**Background**

A rental firm hires out small assembly cells by the week. It needs a four-axis SCARA robot arm to pick, turn, place and press small parts. Hirers vary in skill: units are often moved, jogged into their end stops and stored between jobs. It is a mid-priced product, and 1,200 a year are planned.

**Goals**

- 400 mm reach, 5 kg payload, 160 mm vertical stroke.
- Ranges: shoulder ±130°, elbow ±145°, tool rotation ±360°.
- Speeds: shoulder 672°/s, elbow 780°/s, lift 1,120 mm/s, rotation 1,800°/s.
- Repeatability ±0.02 mm; 100 N of pressing force at the tool.
- The tool shaft's end gets down to bench level and rises 100 mm above it.
- A 5 kg load stays up when power fails.
- A run into an end stop, even at full speed, costs no large part.
- Position is kept through 12 months in store.
- Cabling between base and arm can be replaced without opening a joint.

**Constraints**

- Benches have M8 holes on a 120 x 120 mm square. The foot fits a 220 x 160 mm pad; connectors may overhang at the rear.
- No more than 17 kg, so that one person can place it.
- Tools clamp on a 16 mm round shaft with 20 mm free, and three 4 mm air tubes pass through it.
- The fleet's controllers hold the servo drivers: four 200 V axes, 800 W of motors in all, through a 36-pole M40 round connector.
- Eight inputs, eight outputs and three 4 mm air lines are available on top of the arm.
- Dry indoor use, IP20.
- The maker builds small automation machines and has its own machine shop. Dies and moulds are affordable only where 1,200 a year repay them, and fitting is by hand at benches.

## Design

**Loads that size the arm**

1. *Worst pose.* With the arm straight, the payload has 5 x 0.4² = 0.8 kg·m² about the shoulder. The arms add an estimated 0.7. At 672°/s (11.7 rad/s) that stores about 105 J, which the stops have to face.

2. *Pressing and pulling.* I set the controller's limit at the tool to 120 N. At 0.4 m that tips the shoulder with 48 N·m. When the tool pulls upward, the arms' weight adds to it, for an estimated 76 in all.

**Where the axes go**

3. *Lift at the tool.* A column could raise the whole arm, but it would move about 8 kg of arm with every 5 kg load. Here only the tool shaft, the quill, slides. The links are 225 and 175 mm. The quill's tip works from 125 mm above the bench to 34 mm below it.

4. *Elbow motor on the elbow.* A motor and reducer in the base would lighten the arm, but the belt after them would span 225 mm, and its stretch shows at the tool. The motor therefore rides on the second arm.

**Shoulder and elbow without backlash**

5. *Strain wave units, 50:1.* One arc minute of play in a planetary gearbox is 0.12 mm at 400 mm, six times the repeatability allowed. At 50:1 the shoulder motor turns at 5,600 rpm of its 6,000. An 80:1 unit would need 8,960.

| | Shoulder | Elbow |
|---|---|---|
| Motor | 400 W, 1.27 N·m | 200 W, 0.64 N·m |
| Motor torque x 50, before losses | 64 N·m | 32 N·m |
| Reducer, rated / peak | 33 / 73 N·m | 21 / 44 N·m |
| Time to full speed, with estimated inertias | 73 / 1.5 = 49 rad/s², 0.24 s | 44 / 0.27 = 163 rad/s², 0.08 s |

The reducers are the limit, so the drivers' currents are set to them. The size 20 unit's crossed roller bearing is rated for 91 N·m against the 76.

**Lift and rotation on one 16 mm shaft**

6. *Ball screw spline with two driven nuts.* The 20 mm lead needs 3,360 rpm at the screw nut and, through 42:28 teeth, 5,040 at the motor. With full rotation at the same time it is 5,490 of 6,000. A 10 mm lead would need 6,720 even without a reduction. The motor's 0.32 N·m gives 0.32 x 1.5 x 2π / 0.020 = 151 N, or about 120 after losses.

7. *Rotation in two belt stages, 3:1 and 4:1.* A single 12:1 stage from 16 teeth needs a pulley 183 mm across, in a beam 66 mm wide. Two stages keep the largest pulley to 68 mm. They give 0.32 x 12 = 3.8 N·m, about 3.4 after losses. The nut plate sits on two dowels, one in a hole and one in a slot, so that both nuts line up without a forced fit.

**Structure**

8. *Three castings in A356.* Base and second arm have 4 mm side walls, the first arm 5 mm with ribs. At the first arm's 84 mm waist, 76 N·m over a section modulus of about 4,200 mm³ gives 18 MPa. Arms milled from solid would waste most of the block at this volume.

**Stops that hirers will hit**

9. *Polyurethane sleeves against lugs.* At the shoulder the sleeve sits on a hardened 12 mm pin at 68 mm radius. The drive's peak torque puts 73 / 0.068 = 1.1 kN on it. Taking 105 J at a gentle 3 kN needs 35 mm of travel, about 29° of swing, but the arm meets the hose post 7 mm after the sleeve is flat. A full-speed crash still does damage: the pin ploughs into the base's lug, with an estimated 24 kN. The lugs must become separate crush blocks that yield before the reducer's bearing suffers. Over 7 mm they would push with 105 / 0.007 = 15 kN, too much for it, so the post must move back as well; the blocks' force and travel have to be worked out, and whether the 26 mm that the foot leaves free on its pad are enough.

**Leads over the joints**

10. *An overhead hose.* The cup-type reducers have the motor's shaft in their middle, so no lead can pass through. The hose arches from a stainless post behind the shoulder to the second arm. Its leads and tubes fill 47% of the 20 mm bore (sum of the squared diameters, 188 / 400). Hose, glands, leads and plugs form one spare part, tied at both ends.

11. *Coded plugs at both ends.* In the base the harness's three motor plugs are each coded, and its 24 V plug has another shape. In the arm each motor plug and each encoder plug is coded too, by a groove for a rib in its socket. A mark on the lead wouldn't stop a swap that sets the wrong axis moving. The motors have to be bought with these sockets, which may make them dearer. Earth wires go to their own studs and screws.

12. *Memory in store.* Three AA cells behind a front door feed the absolute encoders.

**Making, at 1,200 a year**

- Base and both arms: gravity die cast, seats milled. The hollows open upward or downward for the dies, with draft.
- Cover: moulded in flame-retardant ABS, 2.5 mm thick, with all openings drawn straight up.
- Panels, brackets and motor plates: laser-cut, bent where needed; no tooling.
- Motor flanges, post, caps, shafts and collars: turned.
- The three large pulleys: turned from toothed bar, so no teeth are cut.
- Nut plate: milled from plate.
- Bought: motors, reducers, ball screw spline, belts, small pulleys, bearings, seals, glands and connectors.

**Assembly and service**

1. Shoulder motor on its flange into the base, then the reducer, post and first arm.
2. Elbow reducer into the second arm, that arm onto the first, then the elbow motor.
3. Spline nut, countershaft and rotation motor into the tray.
4. Quill, screw nut and lift motor, built on the nut plate and lowered as one onto the dowels.
5. Hose bracket, hose and leads; the cover slides down over the hose, which is then screwed into the post.
6. Connector plate from below, plugs through the rear hatch, then the panels.

For service the cover slides up the hose. Belts are tensioned by sliding motor plates or the countershaft housing in slots.

**Check against the brief**

- Reach 400 mm, stroke 160 mm: met.
- Joint ranges: met one axis at a time. With shoulder at 130° and elbow at 145° to the same side, the quill would lie 32 mm behind the post's axis. The controller must bar the corners where arm or tool would meet the post or the base; those limits aren't in the model yet.
- Payload 5 kg: within the drives' torque ratings, with 54 N of the lift's 120; to be tested at speed. At the shoulder's full speed the load pulls outward with 5 x 0.4 x 11.7² = 274 N. With the quill down that acts 0.2 m below the spline nut and bends the hollow 16 mm shaft with 54 N·m. With the elbow at full speed too, the pull is 5 x (0.225 x 11.7² + 0.175 x 25.3²) = 714 N, and the bending 143 N·m. The controller must therefore slow both joints as the quill goes down, to a third of their speed at the bottom; the model lacks this too. That leaves a ninth of the bending, about 16 N·m. With the quill up, full speed still gives 714 x 0.038 = 27 N·m, to be checked against the spline nut's moment rating.
- Speeds: met at lift and rotation (300 x 12 = 3,600 rpm of 6,000), and at the shoulder with the quill up. Missed at shoulder and elbow with the quill down, where the controller has to hold them to a third. That stays open: either the quill gets thicker above its 16 mm end, or the rental firm agrees to the lower speeds. It has to be asked before the second arm's die is ordered, since a thicker quill needs larger nuts there. The elbow motor needs all of its 6,500 rpm, with no reserve, so the elbow is to be tested.
- Pressing: met, 120 N.
- Tip height: met, +125 to -34 mm.
- Repeatability: to be tested.
- Load held without power: missed. The lift has a brake, the rotation none. A full load winds the quill with 54 N x 20 mm / 2π = 0.17 N·m, against an estimated 0.30 from the motor's shaft seal. That drag fades as the seal wears, so the rotation motor must have a spring brake like the lift's; its room under the cover and its 24 V supply have to be worked out.
- End stops: missed at full speed. Above about 150°/s at the shoulder, reducer and base are changed; at the elbow a screw is. The quill's upward stop has no buffer: a collar lands on the nut cap's 1.5 mm lip, to be tested.
- Storage: to be tested. Full cells give 2,500 mAh / 0.2 mA = 17 months, but the diode's voltage drop leaves part of that unused. Twelve months take 1,750 mAh; whether the cells give it before the encoders warn at 3.1 V has to be worked out from their discharge curve.
- Cabling replaced with the joints closed: met, as the harness runs outside both joints and comes off at both ends.
- Foot: met, 193.5 x 144 mm, with the bench's hole pattern.
- Mass: estimated 15 kg, to be weighed.
- Tool shaft: met, 23 mm free, though four spline grooves 0.9 mm deep run to its end. Three tubes need 8.6 mm of the 11 mm bore.
- Controller: met, 400 + 200 + 100 + 100 = 800 W at 200 V, on the 36-pole connector.
- Signals and air on top of the arm: met, with 18 cores for the 16 signals and their supply, and three 4 mm unions.
- IP20: met. With the quill down, the 12.5 mm test ball would pass an open mouth, which has to be 44 mm wide for the quill's collar. The cover therefore closes 5 mm above the quill's highest point, with an 11 mm hole for the tubes. The rising quill has to push them out through it; whether they slide or buckle under the cover is to be tested.
- Price: not costed. Whether 1,200 a year repay the three casting dies and the cover's mould isn't shown; it needs toolmakers' quotes before any is ordered.

The model that follows doesn't yet have the crush blocks, the post set back or the second brake. All three hold up its release: the blocks and the post because they alter the base's die, the brake because someone could be hurt.

design.py (build123d, millimetres) builds the pieces and their assembly, and ends with product, the parts list, where each made piece names the folder of its shop programs. Its other words: bodies: what moves as one, the first standing still; joins: how the copies of a body hold; joints: a tree, each at 0 in the pose drawn; stops: copies that meet at the end of a range; couples: gears, screws, belts and cables; cables: drawn only; order: each copy with the way it comes from, and how far; show: about six seconds of the product at work; stands: false if it is held, hung or bolted down; mounted: what a wall, door or bench holds; in_place: wound, tied or threaded where it sits; yearly: how many are made in a year; spec: the ratings, loads, sizes and flows of such a product; drives: what moves each axis; tools: tool points with their payload; unit: two parts of one bought reducer or screw. Part 1 of 4:

FILE: design.py
"""Four-axis SCARA robot, 400 mm reach.

The base and the arms are modelled about their joint axes, +x toward the quill, z from the floor.
"""
import functools
from math import asin, cos, degrees, hypot, pi, radians, sin, sqrt, tan

from build123d import *


# ---- Axes
LINK_1, LINK_2 = 225, 175
SHOULDER_POSE, ELBOW_POSE = -30, 41
SHOULDER_LIMIT, ELBOW_LIMIT, ROLL_LIMIT = 130, 145, 360
STROKE, OVERRUN = 160, 1
TRAVEL = STROKE + 2 * OVERRUN  # from stop to stop
REDUCTION = 50
PAYLOAD = 5

# ---- Threads and fits
PITCH = {3: 0.5, 4: 0.7, 5: 0.8, 6: 1, 8: 1.25}
CLEAR = {3: 3.4, 4: 4.5, 5: 5.5, 6: 6.6, 8: 9}
FINE = 1.5  # pitch of the post and gland threads
POINT = 140  # drill point
LEAD_IN, EDGE = 0.5, 0.3  # chamfers on large seats; on small seats and on cut edges that a hand meets
FIT = 0.04  # off every spigot
DOWEL_D, DOWEL_L, DOWEL_GRIP, DOWEL_SLOT_L = 4, 10, 0.02, 5

# ---- Servo motors: frame, pilot, bolt circle, shaft
LARGE = dict(side=60, corner=80, flange=6, pilot=50, spigot=3, circle=70, shaft=14, reach=30, encoder=22)
SMALL = dict(side=40, corner=54, flange=6, pilot=30, spigot=2.5, circle=46, shaft=8, reach=25, encoder=20)
SHOULDER_STATOR, ELBOW_STATOR, SMALL_STATOR, BRAKE_L = 75, 55, 55, 32
MOTOR_KEY, MOTOR_KEY_L, MOTOR_KEY_Z, MOTOR_KEY_X = 5, 14, 21, 4  # DIN 6885 A, shoulder and elbow
LIFT_KEY, LIFT_KEY_Z, LIFT_KEY_X, KEY_PLAY = 3, 16, 2.2, 0.2  # the key that 40 frame servos have in their 8 mm shaft

# ---- Plugs: the tongue of each family, thick by wide. No tongue goes into another family's socket
POWER_TONGUE, ENCODER_TONGUE, USER_TONGUE, BRAKE_TONGUE, LOW_VOLT_TONGUE = (6, 11), (5, 12), (4, 13), (6.5, 8.5), (7.5, 7.5)
SOCKET_W, SOCKET_T, SOCKET_H, PLUG_H, PLUG_IN, PLUG_WALL = 14, 9, 12, 10, 6, 1.5
CODE_W, CODE_PITCH = 1.2, 3  # the sockets for the arm's three motors, at both ends of the harness, each have a rib in another place, and their plugs the groove for it
ROLL_CODE, LIFT_CODE, ELBOW_CODE = -1, 0, 1
HARNESS_KEYS = {"Brake": (LOW_VOLT_TONGUE, None), "Roll": (POWER_TONGUE, ROLL_CODE), "Lift": (POWER_TONGUE, LIFT_CODE), "Elbow": (POWER_TONGUE, ELBOW_CODE)}

# ---- Strain wave units, sizes 20 and 17
GEAR_20 = dict(flange=93, body=72, pilot=56, cup=51, output=54, length=38, circle=82, screws=8, start=22.5, m=5,
               out_circle=32, out_screws=8, out_m=6, centre=14, dowel=22, seal=58, out_seal=17)
GEAR_17 = dict(flange=79, body=63, pilot=48, cup=43, output=46, length=37, circle=71, screws=12, start=0, m=3,
               out_circle=27, out_screws=6, out_m=5, centre=10, dowel=18, seal=54, out_seal=12)
GEAR_FLANGE, GEAR_SPIGOT, OUTPUT_PROUD, OUTPUT_SEAT, WEB = 10, 3, 3, 2, 8.5
MOTOR_FLANGE_T, SUNK_D, SUNK = 12, 6, 4
CAM_HUB, CAM_WASHER_T, CAM_CIRCLE = 28, 3, 20
CORD, GROOVE, GROOVE_W, MOTOR_SEAL = 1.5, 1.2, 2, 53  # O-rings

# ---- Base
BASE_H, BASE_FRONT, BASE_REAR, BASE_HALF, BASE_DRAFT = 150, 69, -124, 53, 0.75
BASE_FACE, BASE_BEND, BASE_EDGE = 37, 5, 1.5  # half width of the front face; x where the sides curve in
FACET_R, FACET_TURN, FACET_LEAN = 56, 55, 20
FOOT_T, FOOT_HALF, FOOT_REAR, FOOT_CORNER, FOOT_COVE = 8, 72, -124.5, 32, 2
TOP_HOLE_X, TOP_HOLE_Y = (-100, -114), 44  # tapped holes beside the post
FOOT_Y, FOOT_X, FOOT_PIN_X, FOOT_SPOT, FOOT_SPOT_DEEP = 60, (34, -86, -102), 20, 13.5, 1
RING_R, RING_TOP, RING_COVE, RING_DRAFT = 49, 154, 3.5, 5
LUG_IN, LUG_OUT, LUG_TOP, LUG_SPAN = 60, 73, 156, 20  # a lug on each side; its span is in degrees
BASE_WALL, FRONT_WALL, REAR_WALL, CEILING = 4, 8, 6.5, 140
SHOULDER_SEAT, LEDGE, LEDGE_REAR = 146, 10, -54
SHOULDER_FLOOR = SHOULDER_SEAT - MOTOR_FLANGE_T
MOTOR_WAY, SOCKET_WAY_W, SOCKET_WAY_X = 63, 18, -42
BOTTOM_Z, BOTTOM_T, BOSS_R, RIB_Z, RIB_Y = 5, 1.5, 5, 30, 42
PANEL_HALF, PANEL_LOW, PANEL_TOP, PANEL_T = 44, 3, 133, 2
HATCH_HALF, HATCH_LOW, HATCH_TOP, HATCH_R = 33, 13, 122, 7
INLET_Z, INLET_D, INLET_M, INLET_L = 41, 62, 40, 40
DOOR_W, DOOR_H, DOOR_Z, DOOR_R, DOOR_SEAT, DOOR_T = 64, 75, 53.5, 3.5, 65.3, 3.5
LID_W, LID_H, LID_Z, LID_T = 61, 62, 49.5, 1.2
HOLDER_W, HOLDER_H, HOLDER_DEEP, HOLDER_SCREW_Y, CELL_PITCH = 48, 57, 16, 27, 15.3

# ---- Post, glands and hose
POST_X, POST_D, POST_WAIST, POST_H = -97.5, 45, 42, 128
WAIST_FROM, WAIST_TO, FLAT_FROM, FLAT_TO, FLAT_AF, FLAT_TURN = 49, 109, 28, 43, 42, -25
POST_M, POST_SPIGOT, POST_BORE, POST_SOCKET = 36, 12, 28, 20
POST_RELIEF, POST_RELIEF_D, SOCKET_RELIEF_D = 3, 33.8, 32.4  # behind the threads
GLAND_D, GLAND_H, GLAND_M, GLAND_THREAD, GLAND_BORE, GLAND_RIBS, HOSE_D = 50, 33.5, 32, 14, 24.2, 72, 24
HOSE_BORE, BUNDLE_D, TIE_W, TIE_T = 20, 18, 7.6, 1.5

# ---- First arm
ARM_1_LOW, ARM_1_TOP, SHOULDER_R, ELBOW_R, ARM_1_DRAFT = 155, 191.5, 55.5, 50.5, 1.5
ARM_1_HALF, SHOULDER_BLEND, ELBOW_BLEND = 42, 60, 200  # the waist between the two round ends
SKIRT_X, ELBOW_COVER_X, ELBOW_COVER_T = 29, 75, 2  # ahead of the skirt the underside is milled back for its cover
ARM_1_SOLE = ARM_1_LOW + ELBOW_COVER_T
GAUGE_X, GAUGE_W, GAUGE_DEEP = 61.5, 5, 2.5  # notches for the zero gauge
DOME_TOP, DOME_R, DOME_FOOT_R, DOME_BLEND, CAP_D, CAP_T = 201.5, 47.5, 56, 6, 86, 1.5
MARK_W, MARK_R, MARK_TOP = 14, 58.5, 169
RAMP_IN, RAMP_OUT, RAMP_H = 52, 70.5, 4.5
CLAMP_X, CLAMP_Y = 145, 28  # tapped holes for the transport clamp
ARM_1_WALL, RIB, BELL_R, WELL_R, WELL_BORE, WELL_SCREW_R, SOLE_SCREW_X, DOME_WELL_R = 5, 9, 47, 35, 29, 37, 86, 38
CAP_SEAL, CAP_SPIGOT, CAP_BORE, CAP_CROWN, CAP_LAND = 75, 4.5, 72, 2.2, 1.5
CAP_SEAT, CAP_ROOT = CAP_SEAL + CORD + GROOVE, CAP_SEAL + CORD - GROOVE
VENT_D, VENT_X = 3, -31  # lets the air under the cap out into the bell
SHOULDER_OUT = SHOULDER_SEAT + GEAR_20["length"]
ELBOW_OUT = ARM_1_TOP - OUTPUT_SEAT
ELBOW_SEAT = ELBOW_OUT + GEAR_17["length"]
ELBOW_LEDGE = ELBOW_SEAT - GEAR_FLANGE
ELBOW_MOTOR_Z = ELBOW_SEAT + MOTOR_FLANGE_T

# ---- Stops of shoulder and elbow: a polyurethane sleeve meets the radial end of a lug, and takes the drive's peak torque and overruns at teaching speed.
# At the shoulder it sits on a hardened pin, pressed 26 deep into a cross rib. The sleeve is flat at 132.8 degrees, 7 mm before the arm would reach the post.
# At full speed with 5 kg (105 J) the pin ploughs about 6 mm into the lug, with 24 kN at most: the lug's face yields at 400 MPa, while the pin's seat
# bears 220 and the pin bends with 1200 of its 1900. Above 150 degrees a second the blow passes the rating of the reducer's bearing,
# so the reducer is changed after such a crash, with the dented base.
# At the elbow (25 J) the sleeve sits on an M8 head that is let into the casting; the screw is changed after a crash.
SHOULDER_STOP_X, STOP_PIN_D, STOP_SLEEVE_D, STOP_H, STOP_MARGIN = 68, 12, 16, 5, 1  # the margin is in degrees beyond the working range
STOP_PIN_L, STOP_PIN_SEAT, STOP_RIB, STOP_BOSS_D, LUG_DRAFT = 32, 26, 14, 20, 3
ELBOW_STOP_X, STOP_M, STOP_HEAD, STOP_L, STOP_D, STOP_PLAY, ELBOW_STOP_SUNK, ELBOW_PAD_SUNK = 61, 8, 13, 12, 19, 0.2, 3.5, 0.5
LUG_ANGLE, RAMP_ANGLE = (180 - limit - STOP_MARGIN - degrees(asin(d / 2 / x))
                         for limit, d, x in ((SHOULDER_LIMIT, STOP_SLEEVE_D, SHOULDER_STOP_X), (ELBOW_LIMIT, STOP_D, ELBOW_STOP_X)))

# ---- Second arm
RIM_Z, RIM_T, RIM_NOSE_R, RIM_REAR_R, REAR_X = 234.5, 7, 50.5, 54.5, -7
NOSE_LOW, NOSE_LOW_R, NOSE_TOP_R = 181, 35.3, 42.7
BEAM_LOW, BEAM_HALF, ARM_2_DRAFT, BEAM_EDGE, BARREL_BLEND, NOSE_BLEND = 197, 33, 1.5, 2, 30, 6
BARREL_LOW, BARREL_R, BARREL_STEP_R = 192.5, 49.5, 48.5
PORT_FROM, PORT_HALF, PORT_LOW, PORT_T, PORT_X, PORT_D = 120, 12, 182.5, 1.5, 134.5, 7
RIM_SCREW_NOSE_R, RIM_SCREW_REAR_R, RIM_SCREW_X, RIM_SCREW_Y = 47, 51.8, (43, 135), 27.5
ARM_2_WALL, TRAY_FROM, TRAY_TOP_R, GEAR_ROOM_R = 4, 44.5, 38.7, 40
FLOOR = BEAM_LOW + ARM_2_WALL
PILLAR_D, PILLAR_Y, TAIL_X, TAIL_Y, TAIL_Z = 9, 33, -43, 14, 239.5
NUT_CAP_D, NUT_CAP_T, NUT_CAP_HUB, NUT_CAP_LOW, NOTCH_W, NOTCH_L, NOTCH_H = 69, 4.5, 42, 160.5, 8.5, 6, 2.5
NUT_CAP_BORE, NUT_CAP_MOUTH, NUT_CAP_LIP, NUT_CAP_SPIGOT = 36, 20, 1.5, 1.2

# ---- Cover
COVER_T, COVER_DRAFT, COVER_NOSE_R, COVER_REAR_R, COVER_EDGE = 2.5, 1.7, 41.8, 48, 5
BRIM_NOSE_R, BRIM_REAR_R, BRIM_LIP, BRIM_PLAY = 54, 57.5, 2, 0.8
BRIM_TOP = RIM_Z + COVER_T
ROOF_Z, ROOF_SLOPE, RIDGE_X, RIDGE_R = 414, 10, 122, 20  # ROOF_Z is over the elbow axis
BROW_MID, BROW_LOW = (172, 403), (220, 330)
TURRET_TOP, TURRET_R, TURRET_DRAFT, TURRET_MOUTH, TURRET_EDGE, TURRET_BLEND = 482, 32.05, 1, 11, 3, 3  # closes 5 above the quill at its upper stop; the mouth is for the tubes
GLAND_X, LAMP_X, WINDOW_R, ROOF_SCREW_X, ROOF_SCREW_Y = 87, -2, 26.5, (-18, 110), 28  # along the roof
USER_X, AIR_X, AIR_PITCH, BUTTON_AT = 52, 35, 19, (17.5, -15)

# ---- Quill: ball screw spline, 16 mm with a 20 mm lead
QUILL_D, QUILL_BORE, QUILL_TIP, QUILL_L, LEAD = 16, 11, 108, 348, 20
COLLAR_D, COLLAR_T, COLLAR_Z = 36, 11, 131
UPPER_COLLAR_Z, RING_WIRE, RING_GAP = 442, 1.6, 20  # a DIN 7993 ring backs the upper collar, whose chamfer keeps it in its groove; the gap is in degrees
QUILL_RING_Z = UPPER_COLLAR_Z + COLLAR_T + sqrt((RING_WIRE / 2) ** 2 - LEAD_IN ** 2) - QUILL_TIP
COLLAR_SCREW_X, COLLAR_HEAD_Y, COLLAR_HEAD_D, SLIT = 12, 5, 7.5, 1
KEYWAY_W, KEYWAY_DEEP, KEYWAY_R = 6, 6, 13
STROKE_ABOVE = NUT_CAP_LOW - COLLAR_Z - COLLAR_T
BUFFER_D, BUFFER_T = 30, 3
NUT_FLANGE, NUT_FLANGE_T, NUT_RING, NUT_RING_L, NUT_CIRCLE, NUT_PROUD = 68, 5, 52, 23.5, 60, 7
NUT_D, NUT_TAIL, SPLINE_NUT_L, SCREW_NUT_L = 40, 31, 50, 43.5
SPLINE_CIRCLE, SCREW_CIRCLE, PULLEY_BORE, PULLEY_PILOT, PULLEY_SPIGOT = 32, 25, 17, 20, 1.5

# ---- Belt drives, 3GT profile
BELT_PITCH, BELT_W, OUTPUT_BELT_W, BELT_BACK, CORD_LINE, BELT_ROOM = 3, 9, 12, 1.27, 0.38, 2
TOOTH_H, TOOTH_TIP_R, TOOTH_FLANK_R, TOOTH_FLANK_OFF = 1.14, 0.85, 1.52, 0.61
GROOVE_DEEP, GROOVE_R, GROOVE_ENTRY_R = 1.17, 0.92, 0.3
ROLL_TEETH, PINION_TEETH, COUNTER_TEETH, ROLL_MOTOR_TEETH, LIFT_TEETH, LIFT_MOTOR_TEETH = 72, 18, 48, 16, 42, 28
OUTPUT_BELT, INPUT_BELT, LIFT_BELT = 270, 210, 240
OUTPUT_BELT_Z, INPUT_BELT_Z, LIFT_BELT_Z = 215, 228.5, 241  # lower faces of the pulleys
FACE_W, OUTPUT_FACE_W = 10.5, 13
SHAFT_FLANGE_Z = OUTPUT_BELT_Z + OUTPUT_FACE_W  # the countershaft's flange keeps the output belt off the counter pulley and the input belt
JOURNAL, BEARING_D, BEARING_W, BEARING_GAP, LOWER_BEARING_Z = 10, 19, 5, 1.5, 202  # two 6800
UPPER_BEARING_Z = LOWER_BEARING_Z + BEARING_W + BEARING_GAP
BEARING_SEAT, JOURNAL_SEAT, PINION_SEAT, BEARING_FLOAT = BEARING_D + 0.01, JOURNAL + 0.004, JOURNAL + 0.024, 0.1  # H7, k5 and r6
PINION_PIN_D, PINION_PIN_L, PINION_PIN_WALL = 2, 12, 0.4  # spring pin ISO 8752; its ends lie 1 under the roots of two opposite grooves
PINION_PIN_Z = OUTPUT_BELT_Z + OUTPUT_FACE_W / 2
PULLEY_FROM, PULLEY_FLANGE_T, HUB_FROM, HUB_D = 14.5, 1, 3.5, 24  # the motors' pulleys and their clamp hubs, from the motor's face
HUB_SCREW_X, HUB_SCREW_Y, HUB_SCREW_Z, HUB_HEAD_D = -7.5, 3.5, 8.5, 6
STRETCH = 0.97  # bore of a soft sleeve over its seat
HOUSING_D, HOUSING_Z, HOUSING_T, HOUSING_SCREW_R, LOBE_R, LOBE_ROOT_R, TAKE_UP = 25, 204, 5.5, 22.5, 5, 16.5, 1.5
PAD_X, PAD_RIM, SUMP_D, SUMP_FLOOR, HEAD_SLOT_W, HEAD_SLOT_DEEP, STOP_BOSS_TOP = 113, 3, 29, 198.7, 9.5, 3, 213
SHAFT_LOW, HOUSING_LOW, SHOULDER_BORE, BELT_FLANGE_D, BELT_FLANGE_BORE, INNER_RING_D = 199.2, 202.5, 17, 22, 10.1, 12.5
SHAFT_FLANGE_D, SHAFT_FLANGE_T, COUNTER_CIRCLE, COUNTER_WEB, CLIP_D, CLIP_GROOVE, END_PLAY = 26, 4, 19, 3, 7, 0.95, 0.15
COUNTER_RECESS_D = SHAFT_FLANGE_D + 1
PLATE_L, PLATE_HALF, PLATE_T, PLATE_SLOT_X = 40, 39, 5, 12.5
ROLL_PLATE_X, ROLL_PLATE_Z = 58, INPUT_BELT_Z + FACE_W + PULLEY_FROM - PLATE_T
DECK_Z, DECK_T, DECK_FROM, DECK_HALF, DECK_NOSE_R, DECK_SEAT, DECK_BORE, DECK_WINDOW = 253, 8, 86, 38, 37, 2, 44, 36
LIFT_PLATE_X, DECK_DOWEL_X, DECK_PILLAR_X, TOE_X, DECK_SUNK_D, DECK_SUNK = 108, 131, 140, 149, 7.5, 4.5
DECK_TOP = DECK_Z + DECK_T
SPLINE_FACE, SCREW_FACE = FLOOR + NUT_FLANGE_T + NUT_PROUD, DECK_TOP - DECK_SEAT - NUT_PROUD
ROLL_HUB_D, ROLL_RECESS_D, ROLL_RECESS, LIFT_HUB_D = 40, 54, 7, 33

# ---- Hose bracket, harness plates and boards
BRACKET_T, BRACKET_R, BRACKET_K = 2, 2, 0.38
BRACKET_REAR, BRACKET_KNEE, BRACKET_FRONT, BRACKET_DROP = -33, 120, 131, 40  # on the sheet's middle line
BRACKET_HALF, LEG_HALF, FORK_IN, FORK_OUT, FORK_H, TOE_L, HEEL_R = 33, 23, 25, 38, 30, 24, 44
FLARE_FROM, FLARE_TO, WAIST_X = 20, 40, (-28, -23)
CLINCH_HOLE, STANDOFF_HOLE, STUD_HOLE, STANDOFF_L, PCB_T = 5.4, 4.2, 4, 8, 1.6
JUNCTION_Z, JUNCTION_L, JUNCTION_W = 85, 50, 62
UPRIGHT_X, UPRIGHT_TOP, UPRIGHT_HALF, EAR_X, EAR_IN, EAR_OUT, EAR_TOP, EAR_GAP = -57, 135, 33, -46, 36, 47, 56, 5  # connector plate, on the sheet's middle line
INLINE_Z, INLINE_PITCH, INLINE_BARB, INLINE_FRONT, INLINE_BACK, INLINE_PLAY = 45, 13, 1.5, 4, 8, 0.3
TONGUE_HALF, TONGUE_END, POST_TIE_Z, ANCHOR_R, ANCHOR_REACH, ANCHOR_SHELF, ARM_TIE_DROP = 11, 4, 122, 20.5, 24, 20, 28
BRAKE_BOARD_Z, BRAKE_BOARD_L, BRAKE_BOARD_W, PCB_INSET = 352, 46, 42, 4
DSUB_W, DSUB_H, DSUB_SCREWS = 29, 11.6, 33.3  # rear-mount cut-out for D-sub shell size A, IEC 60807-3, with room for paint
JACK_D, JACK_PITCH, JACK_AF, JACK_H, JACK_L, DSUB_BACK = 2.85, 0.635, 4.75, 4.5, 6, 10  # jack screws, 4-40 UNC
AIR_M, LAMP_M, BUTTON_M, PANEL_PLAY, GLAND_SEAL = 10, 22, 12, 0.4, 2.5
PANEL_USER_Z, PANEL_AIR_Z = 104, 84


def circle_of(diameter, count, start=0, x=0):
    return [(x + diameter / 2 * cos(radians(start + 360 * k / count)), diameter / 2 * sin(radians(start + 360 * k / count))) for k in range(count)]


def both_sides(*points):
    return [(x, side * y) for x, y in points for side in (1, -1)]


def pitch_r(teeth):
    return teeth * BELT_PITCH / (2 * pi)


def tip_r(teeth):
    return pitch_r(teeth) - CORD_LINE


def centres(belt, large, small):
    """Centre distance at which a stock belt is taut."""
    step, span = pitch_r(large) - pitch_r(small), belt / 4
    for _ in range(30):
        lean = asin(step / span)
        span = (belt - pi * (pitch_r(large) + pitch_r(small)) - 2 * lean * step) / (2 * cos(lean))
    return span


def rim_screws():
    nose, rear = sqrt(RIM_SCREW_NOSE_R ** 2 - RIM_SCREW_Y ** 2), sqrt(RIM_SCREW_REAR_R ** 2 - RIM_SCREW_Y ** 2)
    taper = (RIM_SCREW_REAR_R - RIM_SCREW_NOSE_R) / (LINK_2 - REAR_X)
    sides = [(x, RIM_SCREW_NOSE_R + (LINK_2 - x) * taper) for x in RIM_SCREW_X]
    return both_sides((LINK_2 + nose, RIM_SCREW_Y), *sides, (REAR_X - rear, RIM_SCREW_Y))


def gear_screws(gear):
    return circle_of(gear["circle"], gear["screws"], gear["start"])


def output_screws(gear, x=0):
    return circle_of(gear["out_circle"], gear["out_screws"], 180 / gear["out_screws"], x)


def plug_size(tongue):
    return [size + 2 * PLUG_WALL for size in tongue]


def pcb_holes(length, width):
    return both_sides((length / 2 - PCB_INSET, width / 2 - PCB_INSET), (PCB_INSET - length / 2, width / 2 - PCB_INSET))


COUNTER_X = LINK_2 - centres(OUTPUT_BELT, ROLL_TEETH, PINION_TEETH)
ROLL_MOTOR_X = COUNTER_X - centres(INPUT_BELT, COUNTER_TEETH, ROLL_MOTOR_TEETH)
LIFT_MOTOR_X = LINK_2 - centres(LIFT_BELT, LIFT_TEETH, LIFT_MOTOR_TEETH)

# ---- Hole patterns
FOOT_HOLES = both_sides(*[(x, FOOT_Y) for x in FOOT_X])
FOOT_PINS = both_sides((FOOT_PIN_X, FOOT_Y))
TOP_HOLES = both_sides(*[(x, TOP_HOLE_Y) for x in TOP_HOLE_X])
BOTTOM_SCREWS = both_sides((36, 38), (-102, 42))
PANEL_SCREWS = [(y, z) for z, y in both_sides((24, 39), (112, 39))]
HOLDER_SCREWS = [(side * HOLDER_SCREW_Y, LID_Z) for side in (1, -1)]
LARGE_SCREWS, SMALL_SCREWS = circle_of(LARGE["circle"], 4, 45), circle_of(SMALL["circle"], 2, 45)
CAM_SCREWS = circle_of(CAM_CIRCLE, 3, 60)
COUNTER_SCREWS = circle_of(COUNTER_CIRCLE, 4, 45)
CLAMP_HOLES = [(CLAMP_X, y) for y in (-CLAMP_Y, 0, CLAMP_Y)]
SOLE_SCREWS = circle_of(2 * WELL_SCREW_R, 3, 60, LINK_1) + [(SOLE_SCREW_X, 0)]
RIM_SCREWS = rim_screws()
NUT_SCREWS = circle_of(NUT_CIRCLE, 6, 30)
NUT_CAP_SCREWS = circle_of(NUT_CIRCLE, 3, 60)
SPLINE_PULLEY_SCREWS, SCREW_PULLEY_SCREWS = circle_of(SPLINE_CIRCLE, 6), circle_of(SCREW_CIRCLE, 6)
PORT_SCREWS = both_sides((125.5, 7))
HOUSING_SCREWS = circle_of(2 * HOUSING_SCREW_R, 3, 60)
PLATE_SLOTS = both_sides((PLATE_SLOT_X, PILLAR_Y), (-PLATE_SLOT_X, PILLAR_Y))
DECK_REAR_SCREWS, DECK_FRONT_SCREWS = both_sides((LIFT_PLATE_X, PILLAR_Y)), both_sides((DECK_PILLAR_X, PILLAR_Y))
DECK_DOWELS, TOE_SCREWS, TAIL_SCREWS = both_sides((DECK_DOWEL_X, PILLAR_Y)), both_sides((TOE_X, PILLAR_Y)), both_sides((TAIL_X, TAIL_Y))
DECK_DOWEL_HOLE, DECK_DOWEL_SLOT = DECK_DOWELS
JUNCTION_SCREWS = [(y, JUNCTION_Z + z) for z, y in pcb_holes(JUNCTION_L, JUNCTION_W)]
EAR_SCREWS, INLINE_HOLES = both_sides((EAR_X, RIB_Y)), [(k * INLINE_PITCH, INLINE_Z) for k in range(-1, 3)]
PLATE_EARTHS = [(-2 * INLINE_PITCH, z) for z in (40, 52)]
BASE_EARTH, PANEL_EARTH, ARM_EARTH, BRACKET_EARTHS = (-75, RIB_Y), (26, 20), (30, 35), both_sides((34, 12))
ROOF_SCREWS = both_sides(*[(x, ROOF_SCREW_Y) for x in ROOF_SCREW_X])
DSUB_HOLES = both_sides((0, DSUB_SCREWS / 2))
AIR_HOLES = [(0, k * AIR_PITCH) for k in (-1, 0, 1)]

ROOF = Pos(0, 0, ROOF_Z) * Rot(0, -ROOF_SLOPE, 0)  # the cover's sloping top
ROOF_PANEL = ROOF * Pos(0, 0, -COVER_T)  # the bracket's face under it
FRONT_SEAT = Plane((DOOR_SEAT, 0, 0), x_dir=(0, 1, 0), z_dir=(1, 0, 0))
REAR_SEAT = Plane((FOOT_REAR, 0, 0), x_dir=(0, -1, 0), z_dir=(-1, 0, 0))
UPRIGHT_SEAT = REAR_SEAT.offset(FOOT_REAR - UPRIGHT_X + BRACKET_T / 2)  # the connector plate's face toward the hatch


# ---------------------------------------------------------------- features

def shifted(points, dx, dy=0):
    return [(x + dx, y + dy) for x, y in points]


def above(z, points=((0, 0),)):
    """Places that are worked or screwed from above."""
    return [Pos(x, y, z) for x, y in points]


def below(z, points=((0, 0),)):
    """Places that are worked or screwed from below."""
    return [Pos(x, y, z) * Rot(180, 0, 0) for x, y in points]


def level(z):
    return Plane.XY.offset(z)


def slope(angle):
    return tan(radians(angle))


class Turned(BasePartObject):
    """A profile of (radius, z) points revolved about z."""

    def __init__(self, *profile, mode=Mode.ADD):
        face = Face(Wire.make_polygon([(r, 0, z) for r, z in profile]))
        super().__init__(Solid.revolve(face, 360, Axis.Z), mode=mode)


class Round(Turned):
    """A cylinder or ring from z0 to z1; with draft it narrows toward z1."""

    def __init__(self, d, z0, z1, bore=0, draft=0, mode=Mode.ADD):
        super().__init__((bore / 2, z0), (d / 2, z0), (d / 2 - abs(z1 - z0) * slope(draft), z1), (bore / 2, z1), mode=mode)


class Bore(Turned):
    """A flat-bottomed or through hole, down from z = 0, with an optional lead-in."""

    def __init__(self, d, depth, lead=0):
        mouth = [(d / 2 + lead, 0), (d / 2, -lead)] if lead else [(d / 2, 0)]
        super().__init__((0, 0), *mouth, (d / 2, -depth), (0, -depth), mode=Mode.SUBTRACT)


class Blind(Turned):
    """A blind tapped or reamed hole: size d to depth, the drill 2 deeper, then its point."""

    def __init__(self, d, depth, drill=None):
        r, end = (drill or d - PITCH[d]) / 2, depth + 2
        super().__init__((0, 0), (d / 2, 0), (d / 2, -depth), (r, -depth), (r, -end), (0, -end - r / slope(POINT / 2)), mode=Mode.SUBTRACT)


class SealGroove(Round):
    """For an O-ring of this bore in a flat face, up from z."""

    def __init__(self, bore, z):
        super().__init__(bore + CORD + GROOVE_W, z, z + GROOVE, bore + CORD - GROOVE_W, mode=Mode.SUBTRACT)


class Block(BasePartObject):
    """A box between two corners."""

    def __init__(self, low, high, mode=Mode.ADD):
        super().__init__(Solid.make_box(*(b - a for a, b in zip(low, high)), Plane(low)), mode=mode)


def oval(x0, r0, x1, r1):
    """Two circles on the x axis and their tangents."""
    lean = (r0 - r1) / (x1 - x0)
    a, b = (x0 + r0 * lean, r0 * sqrt(1 - lean ** 2)), (x1 + r1 * lean, r1 * sqrt(1 - lean ** 2))
    with BuildSketch() as plan:
        with BuildLine():
            ThreePointArc(a, (x0 - r0, 0), (a[0], -a[1]))
            Line((a[0], -a[1]), (b[0], -b[1]))
            ThreePointArc((b[0], -b[1]), (x1 + r1, 0), b)
            Line(b, a)
        make_face()
    return plan.sketch


def sector(r0, r1, angle, corner, gap=0):
    """A piece of a ring with radial ends, so many degrees to each side of -x; a gap, also so many degrees to each side, parts it in two."""
    wedge = lambda half: [(0, 0), *both_sides((-2 * r1, 2 * r1 * slope(half)))]
    with BuildSketch() as plan:
        Circle(r1)
        Circle(r0, mode=Mode.SUBTRACT)
        Polygon(*wedge(angle), align=None, mode=Mode.INTERSECT)
        if gap:
            Polygon(*wedge(gap), align=None, mode=Mode.SUBTRACT)
        fillet(plan.vertices(), corner)
    return plan.sketch


def at_height(shape, z):
    """The edges that lie flat at z."""
    return shape.edges().filter_by(lambda e: abs(e.bounding_box().min.Z - z) + abs(e.bounding_box().max.Z - z) < 0.01)


def corners(plan):
    """The vertices of a sketch at which its outline has a kink."""
    ways = lambda v: [e % k for e in plan.edges() for k in (0, 1) if (e @ k - v.center()).length < 0.001]
    return [v for v in plan.vertices() if Vector.cross(*ways(v)).length > 0.01]


def seams(part, *earlier):
    """The edges that joining these solids has made."""
    return new_edges(*earlier, combined=part)


# ---------------------------------------------------------------- base

def base_plan(front, rear, half, face, corner, bosses=()):
    with BuildSketch() as plan:
        with BuildLine():
            Polyline((BASE_BEND, half), (rear, half), (rear, -half), (BASE_BEND, -half))
            TangentArc((BASE_BEND, -half), (front, -face), tangent=(1, 0))
            Line((front, -face), (front, face))
            TangentArc((BASE_BEND, half), (front, face), tangent=(1, 0))
        make_face()
        fillet([v for v in plan.vertices() if abs(v.X - BASE_BEND) > 1], corner)
        for x, y in bosses:
            with Locations((x, y * (1 + 2 * BOSS_R / abs(y)))):
                SlotCenterToCenter(4 * BOSS_R, 2 * BOSS_R, rotation=90, mode=Mode.SUBTRACT)
            fillet([v for v in plan.vertices() if abs(abs(v.X - x) - BOSS_R) < 0.01 and (v.Y - y) * y > 1], 3.6)
    return plan.sketch


def bottom_plan(play=0, bosses=()):
    wall = BASE_WALL + play
    return base_plan(BASE_FRONT - FRONT_WALL - play, BASE_REAR + REAR_WALL + play, BASE_HALF - wall, BASE_FACE - wall + 2, 6 - play, bosses)


def foot_plan():
    with BuildSketch() as plan:
        with Locations(((BASE_FRONT + FOOT_REAR) / 2, 0)):
            Rectangle(BASE_FRONT - FOOT_REAR, 2 * FOOT_HALF)
        fillet(plan.vertices().group_by(Axis.X)[-1], FOOT_CORNER)
        fillet(plan.vertices().group_by(Axis.X)[0], FOOT_COVE)
    return plan.sketch


def panel_pad(stock=0, edge=0):
    """Flat seat for the rear panel."""
    foot = PANEL_HALF + PANEL_TOP * slope(BASE_DRAFT)
    with BuildPart() as pad:
        with BuildSketch(Plane.YZ.offset(FOOT_REAR - stock)):
            Polygon((-foot, 0), (foot, 0), (PANEL_HALF, PANEL_TOP), (-PANEL_HALF, PANEL_TOP), align=None)
        extrude(amount=BASE_WALL + stock)
        if edge:
            chamfer(pad.faces().sort_by(Axis.X)[0].edges(), edge)
    return pad.part


@functools.cache
def base_body():
    """The base's outside, solid."""
    with BuildPart() as body:
        # flat top, and the ring under the first arm that blends into it
        with BuildSketch(Plane.XZ) as top:
            Polygon((0, 0), (-2 * BASE_REAR, 0), (-2 * BASE_REAR, BASE_H), (RING_R, BASE_H), (RING_R - (RING_TOP - BASE_H) * slope(RING_DRAFT), RING_TOP), (0, RING_TOP), align=None)
            fillet(top.vertices().sort_by_distance((RING_R, BASE_H))[0], RING_COVE)
        revolve(axis=Axis.Z)
        extrude(base_plan(BASE_FRONT, BASE_REAR, BASE_HALF, BASE_FACE, 3.6), RING_TOP + 1, taper=BASE_DRAFT, mode=Mode.INTERSECT)
        for side in (1, -1):
            facet = Rot(0, 0, side * FACET_TURN) * Pos(FACET_R, 0, BASE_H) * Rot(0, 90 - FACET_LEAN, 0)
            split(bisect_by=Plane(facet), keep=Keep.BOTTOM)
        facets = body.faces().filter_by(GeomType.PLANE).filter_by(lambda f: abs(f.normal_at().Z - sin(radians(FACET_LEAN))) < 0.01)
        flanks = body.faces().filter_by(lambda f: f.bounding_box().size.Z > BASE_H / 2)
        fillet({e for e in flanks.edges() if e.bounding_box().min.Z > BASE_H - 0.01} | set(facets.edges()), BASE_EDGE)
        # foot, blended into the walls and flush with the front face
        Block((-200, -200, 0), (200, 200, FOOT_T))
        fillet(body.faces().filter_by(Axis.Z).sort_by(SortBy.AREA)[-2].inner_wires().edges(), FOOT_COVE)
        extrude(foot_plan(), RING_TOP + 1, taper=BASE_DRAFT, mode=Mode.INTERSECT)
        fillet(at_height(body.part, FOOT_T).filter_by(lambda e: abs(e.center().Y) > FOOT_HALF - 1 or e.geom_type != GeomType.LINE and e.center().X > FOOT_REAR + 5 and abs(e.center().Y) > FOOT_Y), 1)
        # the lugs that the first arm's stop meets, each tied to the ring under that arm
        extrude(level(BASE_H) * sector(LUG_IN, LUG_OUT, LUG_ANGLE, 2, LUG_ANGLE - LUG_SPAN), LUG_TOP - BASE_H, taper=LUG_DRAFT)
        fillet(at_height(body.part, LUG_TOP), 0.6)
        fillet(body.faces().filter_by(Axis.Z).sort_by_distance((POST_X, 0, BASE_H))[0].inner_wires().edges(), 0.8)
        extrude(level(BASE_H) * sector(RING_R / 2, LUG_IN + 3, LUG_ANGLE - 3, 2, LUG_ANGLE - LUG_SPAN + 3), RING_TOP - BASE_H, taper=RING_DRAFT)
    return body.part


@functools.cache
def base_room():
    """The hollow that the lower die forms."""
    with BuildPart() as room:
        extrude(level(BOTTOM_Z) * bottom_plan(bosses=BOTTOM_SCREWS), CEILING - BOTTOM_Z)
        draft(room.faces().filter_by(lambda f: abs(f.normal_at().Z) < 0.01), level(BOTTOM_Z), BASE_DRAFT)
        with BuildSketch(Plane.XZ) as ledge:
            low = SHOULDER_FLOOR - LEDGE
            Polygon((LEDGE_REAR + 1, low), (BASE_FRONT, low), (BASE_FRONT, BASE_H), (LEDGE_REAR, BASE_H), align=None)
            fillet(ledge.vertices().sort_by_distance((LEDGE_REAR, low))[0], 4)
        extrude(amount=BASE_HALF, both=True, mode=Mode.SUBTRACT)
        fillet(at_height(room.part, CEILING).filter_by(lambda e: abs(e.center().Y) < 1 and e.center().X > POST_X), 4)
        crown = room.faces().filter_by(lambda f: f.bounding_box().min.Z > low - 0.01)
        fillet([e for e in crown.edges() if sum(e in f.edges() for f in crown) == 1], 1.5)
        with BuildSketch(level(RIB_Z)):  # ribs for the earth screw and the connector plate
            with Locations(*[(x, y * (1 + BOSS_R / RIB_Y)) for x, y in (BASE_EARTH, *EAR_SCREWS)]):
                SlotCenterToCenter(2 * BOSS_R, 2 * BOSS_R, rotation=90)
        extrude(amount=BASE_H - RIB_Z, taper=-BASE_DRAFT, mode=Mode.SUBTRACT)
        extrude(level(-BOTTOM_Z) * bottom_plan(-0.2), 2 * BOTTOM_Z, taper=BASE_DRAFT)
        with BuildSketch(level(SHOULDER_FLOOR - LEDGE - 1)) as way:
            RectangleRounded(MOTOR_WAY + 1, MOTOR_WAY + 1, 9)
            with Locations((SOCKET_WAY_X / 2, 0)):
                RectangleRounded(-SOCKET_WAY_X, SOCKET_WAY_W, 3)
        extrude(amount=LEDGE + 4, taper=2)
    return room.part


def spot_mouths():
    """The broken rims of the bolts' spot faces. They are cast, since no chamfer mill reaches down beside the wall."""
    r, top = FOOT_SPOT / 2, FOOT_COVE + 1
    with BuildPart() as mouths:
        with Locations(*above(FOOT_T, FOOT_HOLES)):
            Turned((0, -EDGE), (r, -EDGE), (r + EDGE, 0), (r + EDGE + top * slope(BASE_DRAFT), top), (0, top))
    return mouths.part


def make_base():
    with BuildPart() as base:
        add(base_body())
        chamfer(at_height(base.part, 0), EDGE)
        add(panel_pad(edge=EDGE))
        add(base_room(), mode=Mode.SUBTRACT)
        # shoulder drive and post
        with Locations(*above(RING_TOP)):
            Bore(GEAR_20["flange"], RING_TOP - SHOULDER_FLOOR, LEAD_IN)
        with Locations(*above(SHOULDER_FLOOR, gear_screws(GEAR_20))):
            Bore(5, LEDGE + 1)
        with Locations(*above(BASE_H, [(POST_X, 0)])):
            Bore(POST_M, BASE_H - CEILING + 1)
        # foot
        add(spot_mouths(), mode=Mode.SUBTRACT)
        with Locations(*above(FOOT_T, FOOT_HOLES)):
            Bore(FOOT_SPOT, FOOT_SPOT_DEEP)
            Bore(CLEAR[8], FOOT_T)
        with Locations(*above(FOOT_T, FOOT_PINS)):
            Bore(DOWEL_D, FOOT_T, EDGE)
        with Locations(*below(BOTTOM_Z, BOTTOM_SCREWS), *below(RIB_Z, [BASE_EARTH, *EAR_SCREWS])):
            Blind(4, 8)
        with Locations(*above(BASE_H, TOP_HOLES)):
            Blind(3, 5)
            Bore(3, 1, EDGE)
        # battery holder
        with BuildSketch(FRONT_SEAT):
            with Locations((0, DOOR_Z)):
                RectangleRounded(DOOR_W + PANEL_PLAY, DOOR_H + PANEL_PLAY, DOOR_R)
        extrude(amount=FRONT_WALL, mode=Mode.SUBTRACT)
        chamfer(base.faces().filter_by(GeomType.PLANE).sort_by(Axis.X).filter_by(lambda f: f.inner_wires())[-1].inner_wires().edges(), EDGE)
        with BuildSketch(FRONT_SEAT):
            with Locations((0, LID_Z)):
                RectangleRounded(HOLDER_W + PANEL_PLAY, HOLDER_H + PANEL_PLAY, DOOR_R)
        extrude(amount=-FRONT_WALL, mode=Mode.SUBTRACT)
        with Locations(*[FRONT_SEAT.location * place for place in above(0, HOLDER_SCREWS)]):
            Bore(3, FRONT_WALL)
        # hatch behind the rear panel
        with BuildSketch(REAR_SEAT):
            with Locations((0, (HATCH_LOW + HATCH_TOP) / 2)):
                RectangleRounded(2 * HATCH_HALF, HATCH_TOP - HATCH_LOW, HATCH_R)
        extrude(amount=-2 * REAR_WALL, mode=Mode.SUBTRACT)
        with Locations(*[REAR_SEAT.location * place for place in above(0, PANEL_SCREWS)]):
            Bore(4, REAR_WALL + 4)
    return base.part


def make_post():
    r, waist, spigot, core, c = POST_D / 2, POST_WAIST / 2, POST_M / 2, POST_BORE / 2, LEAD_IN
    socket, relief, undercut = POST_H - POST_SOCKET, POST_RELIEF_D / 2, SOCKET_RELIEF_D / 2
    with BuildPart() as post:
        Turned((core + 1, -POST_SPIGOT), (spigot - 1, -POST_SPIGOT), (spigot, 1 - POST_SPIGOT), (spigot, -POST_RELIEF), (relief, -POST_RELIEF), (relief, 0),
               (r, 0), (r, WAIST_FROM - c), (r - c, WAIST_FROM), (waist, WAIST_FROM), (waist, WAIST_TO), (r - c, WAIST_TO), (r, WAIST_TO + c),
               (r, POST_H - c), (r - c, POST_H), (GLAND_M / 2, POST_H), (GLAND_M / 2, socket + POST_RELIEF),
               (undercut, socket + POST_RELIEF), (undercut, socket), (core, socket), (core, 1 - POST_SPIGOT))
        for side in (0, 180):  # spanner flats
            with Locations(Rot(0, 0, side)):
                Block((FLAT_AF / 2, -r, FLAT_FROM), (r + 1, r, FLAT_TO), Mode.SUBTRACT)
    return post.part


# ---------------------------------------------------------------- first arm

def first_arm_plan(inset=0):
    with BuildSketch() as plan:
        with Locations((LINK_1 / 2, 0)):
            Rectangle(LINK_1, 2 * (ARM_1_HALF - inset))
        Circle(SHOULDER_R - inset)
        with Locations((LINK_1, 0)):
            Circle(ELBOW_R - inset)
        fillet([v for v in plan.vertices() if 0 < v.X < SHOULDER_R], SHOULDER_BLEND + inset)
        fillet([v for v in plan.vertices() if LINK_1 - ELBOW_R < v.X < LINK_1], ELBOW_BLEND + inset)
    return plan.sketch


@functools.cache
def first_arm_body():
    """The first arm's outside, solid."""
    with BuildPart() as body:
        # beam, and the dome over the shoulder reducer that blends into its top
        with BuildSketch(Plane.XZ) as dome:
            Polygon((0, ARM_1_LOW), (2 * LINK_1, ARM_1_LOW), (2 * LINK_1, ARM_1_TOP), (DOME_FOOT_R, ARM_1_TOP), (DOME_R, DOME_TOP), (0, DOME_TOP), align=None)
            fillet(dome.vertices().sort_by_distance((DOME_FOOT_R, ARM_1_TOP))[0], DOME_BLEND)
            fillet(dome.vertices().sort_by_distance((DOME_R, DOME_TOP))[0], 3)
        revolve(axis=Axis.Z)
        extrude(level(ARM_1_LOW) * first_arm_plan(), DOME_TOP + 1 - ARM_1_LOW, taper=ARM_1_DRAFT, mode=Mode.INTERSECT)
        flanks = body.faces().filter_by(lambda f: abs(f.normal_at().Z) < 0.1)
        fillet([e for e in flanks.edges() if e.bounding_box().min.Z > ARM_1_TOP - 0.01], 1.2)
        # curved lug that the elbow's stop meets
        extrude(Pos(LINK_1, 0, ARM_1_TOP) * sector(RAMP_IN, RAMP_OUT, RAMP_ANGLE, 2.5), RAMP_H, taper=LUG_DRAFT)
        fillet(at_height(body.part, ARM_1_TOP + RAMP_H), 0.8)
        fillet(body.faces().filter_by(Axis.Z).sort_by(Axis.Z)[1].inner_wires().edges(), 0.8)
        # pad for the zero mark
        with BuildSketch(level(ARM_1_LOW)):
            with Locations((5 - MARK_R, 0)):
                RectangleRounded(10, MARK_W, 3)
        extrude(amount=MARK_TOP - ARM_1_LOW, taper=2)
        fillet(at_height(body.part, MARK_TOP).sort_by(Axis.X)[0], 1)
    return body.part


@functools.cache
def first_arm_room():
    """The hollows that the lower die forms: bell over the shoulder reducer, ribbed bays, screw well at the elbow."""
    start, wall = ARM_1_LOW - 1, ARM_1_WALL
    with BuildPart() as room:
        with BuildSketch(level(start)) as bays:
            add(first_arm_plan(wall))
            Circle(SHOULDER_R - wall + 1.5, mode=Mode.SUBTRACT)
            with Locations((LINK_1, 0)):
                Circle(WELL_R, mode=Mode.SUBTRACT)
                with PolarLocations(WELL_SCREW_R + 3, 2, 60, 480):
                    Rectangle(4 * wall, RIB, mode=Mode.SUBTRACT)
            with Locations((LINK_1 / 2, 0)):
                Rectangle(LINK_1, wall, mode=Mode.SUBTRACT)
            with Locations((CLAMP_X, 0)):
                Rectangle(RIB - 2, 2 * SHOULDER_R, mode=Mode.SUBTRACT)
            with Locations((SHOULDER_STOP_X, 0)):  # backs the stop pin from flank to flank
                Rectangle(STOP_RIB, 2 * SHOULDER_R, mode=Mode.SUBTRACT)
            Rectangle(2 * SHOULDER_STOP_X, STOP_BOSS_D, mode=Mode.SUBTRACT)
            add(oval(SHOULDER_STOP_X, STOP_BOSS_D / 2, SOLE_SCREW_X, BOSS_R), mode=Mode.SUBTRACT)
            with Locations((LINK_1 - WELL_R + RIB / 2, 0)):
                SlotCenterToCenter(2 * RIB, 2 * BOSS_R, mode=Mode.SUBTRACT)
            Rectangle(2 * (BELL_R - 3), 2 * SHOULDER_R, mode=Mode.SUBTRACT)
            fillet(corners(bays.sketch_local), 2.5)
        for bay in bays.sketch.faces():
            straight = extrude(bay, ARM_1_TOP - wall - start, mode=Mode.PRIVATE).solid()
            add(straight.draft(straight.faces().filter_by(lambda f: abs(f.normal_at().Z) < 0.01), level(start), ARM_1_DRAFT))
        fillet(at_height(room.part, ARM_1_TOP - wall), 1.5)
        for x, r, top in ((0, BELL_R + 0.7, SHOULDER_OUT - OUTPUT_SEAT), (LINK_1, WELL_BORE, ELBOW_OUT - WEB)):
            with Locations((x, 0, 0)):
                Round(2 * r, start, top, draft=ARM_1_DRAFT)
            fillet(at_height(room.part, top), 3)
    return room.part


def dome_well():
    with BuildPart() as well:
        Round(2 * DOME_WELL_R, DOME_TOP + 2, SHOULDER_OUT + WEB, draft=5)
        fillet(well.edges().sort_by(Axis.Z)[0], 3)
    return well.part

def make_first_arm():
    with BuildPart() as arm:
        add(first_arm_body())
        # milled underside, the hollows in it, and the notches for the zero gauge
        Block((SKIRT_X, -SHOULDER_R, 0), (LINK_1 + SHOULDER_R, SHOULDER_R, ARM_1_SOLE), Mode.SUBTRACT)
        chamfer(at_height(arm.part, ARM_1_SOLE).filter_by(lambda e: e.center().X > SKIRT_X + 1), EDGE)
        chamfer(at_height(arm.part, ARM_1_LOW), EDGE)
        add(first_arm_room(), mode=Mode.SUBTRACT)
        add(dome_well(), mode=Mode.SUBTRACT)
        with BuildSketch(level(ARM_1_SOLE)):
            with Locations(*both_sides((GAUGE_X, ARM_1_HALF))):
                SlotCenterToCenter(4 * ARM_1_WALL, GAUGE_W, rotation=90)
        extrude(amount=GAUGE_DEEP, mode=Mode.SUBTRACT)
        # shoulder seat
        with Locations(*above(DOME_TOP)):
            Bore(CAP_D + PANEL_PLAY, CAP_T, EDGE)
        with Locations(*above(DOME_TOP - CAP_T)):
            Bore(CAP_SEAT, CAP_SPIGOT + LEAD_IN, LEAD_IN)
        with Locations(*below(SHOULDER_OUT - OUTPUT_SEAT)):
            Bore(GEAR_20["output"], OUTPUT_SEAT, LEAD_IN)
        with Locations(*below(SHOULDER_OUT, output_screws(GEAR_20))):
            Bore(CLEAR[6], WEB)
        with Locations(*below(SHOULDER_OUT, [(GEAR_20["dowel"], 0)])):
            Bore(DOWEL_D, WEB)
        with Locations(*above(SHOULDER_OUT + WEB, [(VENT_X, 0)])):
            Bore(VENT_D, WEB + OUTPUT_SEAT)
        # elbow seat
        with Locations(*above(ARM_1_TOP, [(LINK_1, 0)])):
            Bore(GEAR_17["output"], OUTPUT_SEAT, LEAD_IN)
        with Locations(*above(ELBOW_OUT, output_screws(GEAR_17, LINK_1))):
            Bore(CLEAR[5], WEB)
        with Locations(*above(ELBOW_OUT, [(LINK_1 + GEAR_17["dowel"], 0)])):
            Bore(DOWEL_D, WEB)
        with Locations(*below(ARM_1_SOLE, SOLE_SCREWS)):
            Blind(3, 6)
        with Locations(*below(ARM_1_SOLE, [(SHOULDER_STOP_X, 0)])):
            Blind(STOP_PIN_D - DOWEL_GRIP, STOP_PIN_SEAT, STOP_PIN_D - 0.2)
            Bore(STOP_PIN_D - DOWEL_GRIP, 1, LEAD_IN)
        with Locations(*above(ARM_1_TOP, CLAMP_HOLES)):
            Blind(4, 8)
    return arm.part


def make_shoulder_cap():
    """Pushed in on its O-ring, and drawn out with a suction cup."""
    r, spigot, root, bore = CAP_D / 2, CAP_SEAT / 2 - 0.1, CAP_ROOT / 2, CAP_BORE / 2
    groove, crown = CAP_LAND - CAP_SPIGOT, CAP_T - CAP_CROWN
    with BuildPart() as cap:
        Turned((0, CAP_T), (r - EDGE, CAP_T), (r, CAP_T - EDGE), (r, 0), (spigot, 0), (spigot, groove + GROOVE_W), (root, groove + GROOVE_W), (root, groove),
               (spigot, groove), (spigot, EDGE - CAP_SPIGOT), (spigot - EDGE, -CAP_SPIGOT), (bore, -CAP_SPIGOT), (bore, crown), (0, crown))
    return cap.part


# ---------------------------------------------------------------- second arm

PILLARS = [(shifted(PLATE_SLOTS, ROLL_PLATE_X), ROLL_PLATE_Z), (DECK_REAR_SCREWS + DECK_FRONT_SCREWS, DECK_Z), (TAIL_SCREWS, TAIL_Z)]


def trefoil(grow=0):
    """Outline of the countershaft housing's flange."""
    with BuildSketch() as plan:
        Circle(LOBE_ROOT_R + grow)
        with PolarLocations(HOUSING_SCREW_R / 2, 3, 60):
            SlotCenterToCenter(HOUSING_SCREW_R, 2 * (LOBE_R + grow))
        fillet([v for v in plan.vertices() if abs(hypot(v.X, v.Y) - LOBE_ROOT_R - grow) < 0.01], 7 - grow)
    return plan.sketch


@functools.cache
def second_arm_body():
    """The second arm's outside, solid, up to its rim."""
    under, lean = RIM_Z - RIM_T, slope(ARM_2_DRAFT)
    with BuildPart() as body:
        with BuildSketch(Plane.YZ) as section:
            top = BEAM_HALF + (under - BEAM_LOW) * lean
            Polygon((-BEAM_HALF, BEAM_LOW), (BEAM_HALF, BEAM_LOW), (top, under), (-top, under), align=None)
        beam = extrude(amount=LINK_2)
        barrel = Turned((0, BEAM_LOW), (BARREL_R, BEAM_LOW), (BARREL_R + (under - BEAM_LOW) * lean, under), (0, under))
        fillet([e for e in seams(body.part, beam, barrel) if e.bounding_box().size.Z > 20], BARREL_BLEND)
        fillet(at_height(body.part, BEAM_LOW).filter_by(lambda e: e.center().X < LINK_2 - 1), BEAM_EDGE)
        trunk = body.part
        with Locations(Pos(LINK_2, 0, 0)):
            nose = Turned((0, NOSE_LOW), (NOSE_LOW_R, NOSE_LOW), (NOSE_TOP_R, under), (0, under))
        fillet([e for e in seams(body.part, trunk, nose) if e.bounding_box().min.Z < under - 1], NOSE_BLEND)
        Round(2 * BARREL_STEP_R, BEAM_LOW + BEAM_EDGE, BARREL_LOW, draft=2)
        # boss of the drain behind the nose
        with BuildSketch(level(BEAM_LOW)):
            with Locations((PORT_FROM + 15, 0)):
                RectangleRounded(30, 2 * PORT_HALF + 1, 3)
        extrude(amount=PORT_LOW - BEAM_LOW, taper=2)
        extrude(level(RIM_Z) * oval(REAR_X, RIM_REAR_R, LINK_2, RIM_NOSE_R), -RIM_T, taper=ARM_2_DRAFT)
        fillet(at_height(body.part, under), 1.5)
    return body.part


@functools.cache
def second_arm_room():
    """The tray that the upper die forms."""
    half, top = BEAM_HALF - ARM_2_WALL, RIM_Z + 1
    with BuildPart() as room:
        with BuildSketch(level(top)):
            with Locations(((TRAY_FROM + LINK_2) / 2 - 0.5, 0)):
                RectangleRounded(LINK_2 - TRAY_FROM + 1, 2 * half + 2 * (top - FLOOR) * slope(ARM_2_DRAFT), 8)
        extrude(amount=FLOOR - top, taper=ARM_2_DRAFT)
        fillet(at_height(room.part, FLOOR), 2)
        with Locations((LINK_2, 0, 0)):
            Turned((0, FLOOR), (NUT_FLANGE / 2 + 0.5, FLOOR), (TRAY_TOP_R, top), (0, top))
        extrude(Pos(PAD_X, 0, FLOOR) * trefoil(PAD_RIM), HOUSING_Z - FLOOR, taper=10, mode=Mode.SUBTRACT)
        with Locations((ELBOW_STOP_X, 0, 0)):
            Round(STOP_BOSS_D + 1, FLOOR, STOP_BOSS_TOP, draft=8, mode=Mode.SUBTRACT)
    return room.part


def elbow_hollow():
    """Cored out from below, round the reducer's body."""
    with BuildPart() as hollow:
        Round(2 * GEAR_ROOM_R + 1, BARREL_LOW - 1, ELBOW_LEDGE - LEDGE, draft=2)
        fillet(hollow.edges().sort_by(Axis.Z)[-1], 2)
    return hollow.part


@functools.cache
def pillars(stock=0):
    """Pillars for the motor plate, nut plate and bracket; under the rim they are ribs inside the wall."""
    with BuildPart() as posts:
        for points, top in PILLARS:
            with Locations(*[point for point in points if point not in DECK_FRONT_SCREWS]):
                Round(PILLAR_D + 2 * (top - FLOOR + 1) * slope(1), FLOOR - 1, top + stock, draft=1)
        with BuildSketch(level(FLOOR - 1)):  # the front pair are long, for a dowel beside the screw
            with Locations(*both_sides(((DECK_DOWEL_X + DECK_PILLAR_X) / 2, PILLAR_Y))):
                SlotCenterToCenter(DECK_PILLAR_X - DECK_DOWEL_X, PILLAR_D + 2 * (DECK_Z - FLOOR + 1) * slope(1))
        extrude(amount=DECK_Z + stock - FLOOR + 1, taper=1)
        under, inside = RIM_Z - 1, BEAM_HALF - 1
        Block((0, inside, 0), (LINK_2, RIM_REAR_R, under), Mode.SUBTRACT)
        Block((0, -RIM_REAR_R, 0), (LINK_2, -inside, under), Mode.SUBTRACT)
        Block((-2 * RIM_REAR_R, -RIM_REAR_R, 0), (0, RIM_REAR_R, under), Mode.SUBTRACT)
    return posts.part


BELT_WAY_Z, BELT_WAY_L = OUTPUT_BELT_Z - BELT_ROOM, 28


def belt_way():
    """Milled clear round the roll pulley, and along both strands of its belt past the corners of the tray."""
    r = tip_r(ROLL_TEETH) + BELT_BACK + BELT_ROOM
    lean = (pitch_r(ROLL_TEETH) - pitch_r(PINION_TEETH)) / (LINK_2 - COUNTER_X)
    return oval(LINK_2 - BELT_WAY_L, r - BELT_WAY_L * lean, LINK_2, r)


def make_second_arm():
    with BuildPart() as arm:
        add(second_arm_body())
        chamfer(at_height(arm.part, NOSE_LOW) + at_height(arm.part, BARREL_LOW), EDGE)
        add(second_arm_room(), mode=Mode.SUBTRACT)
        add(elbow_hollow(), mode=Mode.SUBTRACT)
        add(pillars())
        for points, top in PILLARS:
            with Locations(*above(top, points)):
                Blind(4, 9)
        with Locations(*above(DECK_Z, DECK_DOWELS)):
            Blind(DOWEL_D - DOWEL_GRIP, DOWEL_L / 2, DOWEL_D - 0.2)
        extrude(level(BELT_WAY_Z) * belt_way(), DECK_Z - BELT_WAY_Z, mode=Mode.SUBTRACT)
        # elbow reducer
        with Locations(*above(TAIL_Z)):
            Bore(2 * GEAR_ROOM_R, TAIL_Z - ELBOW_LEDGE)
        with Locations(*above(ELBOW_LEDGE)):
            Bore(GEAR_17["body"], LEDGE, LEAD_IN)
        with Locations(*above(ELBOW_LEDGE, gear_screws(GEAR_17))):
            Bore(3, LEDGE)
        # spline nut and its cap
        with Locations(*above(FLOOR, [(LINK_2, 0)])):
            Bore(NUT_RING, FLOOR - NOSE_LOW, LEAD_IN)
        with Locations(*above(FLOOR, shifted(NUT_SCREWS, LINK_2))):
            Blind(4, 8)
        with Locations(*below(NOSE_LOW, shifted(NUT_CAP_SCREWS, LINK_2))):
            Blind(4, 8)
        # countershaft, whose belt is taken up from below
        with Locations(*above(HOUSING_Z, [(PAD_X, 0)])):
            Bore(SUMP_D, HOUSING_Z - SUMP_FLOOR)
        for width, depth in ((HEAD_SLOT_W, HEAD_SLOT_DEEP), (CLEAR[4], HOUSING_Z - BEAM_LOW)):
            with BuildSketch(level(BEAM_LOW)):
                with Locations(*shifted(HOUSING_SCREWS, PAD_X)):
                    SlotCenterToCenter(2 * TAKE_UP, width)
            extrude(amount=depth, mode=Mode.SUBTRACT)
        chamfer(at_height(arm.part, BEAM_LOW).filter_by(lambda e: any(e.distance_to((x, y, BEAM_LOW)) < HEAD_SLOT_W / 2 + 0.5 for x, y in shifted(HOUSING_SCREWS, PAD_X))), EDGE)
        with Locations(*below(PORT_LOW, [(PORT_X, 0)])):
            Bore(PORT_D, HOUSING_Z - PORT_LOW)
        with Locations(*below(PORT_LOW, PORT_SCREWS)):
            Blind(3, 6)
        # earth, stop and cover screws
        with Locations(*above(RIM_Z, [ARM_EARTH])):
            Blind(4, 8)
        with Locations(*below(BEAM_LOW, [(ELBOW_STOP_X, 0)])):
            Bore(STOP_D + 1, ELBOW_PAD_SUNK)
            Bore(STOP_HEAD + STOP_PLAY, ELBOW_STOP_SUNK)
            Bore(STOP_M, STOP_BOSS_TOP - BEAM_LOW)
        with Locations(*above(RIM_Z, RIM_SCREWS)):
            Bore(3, RIM_T)
    return arm.part
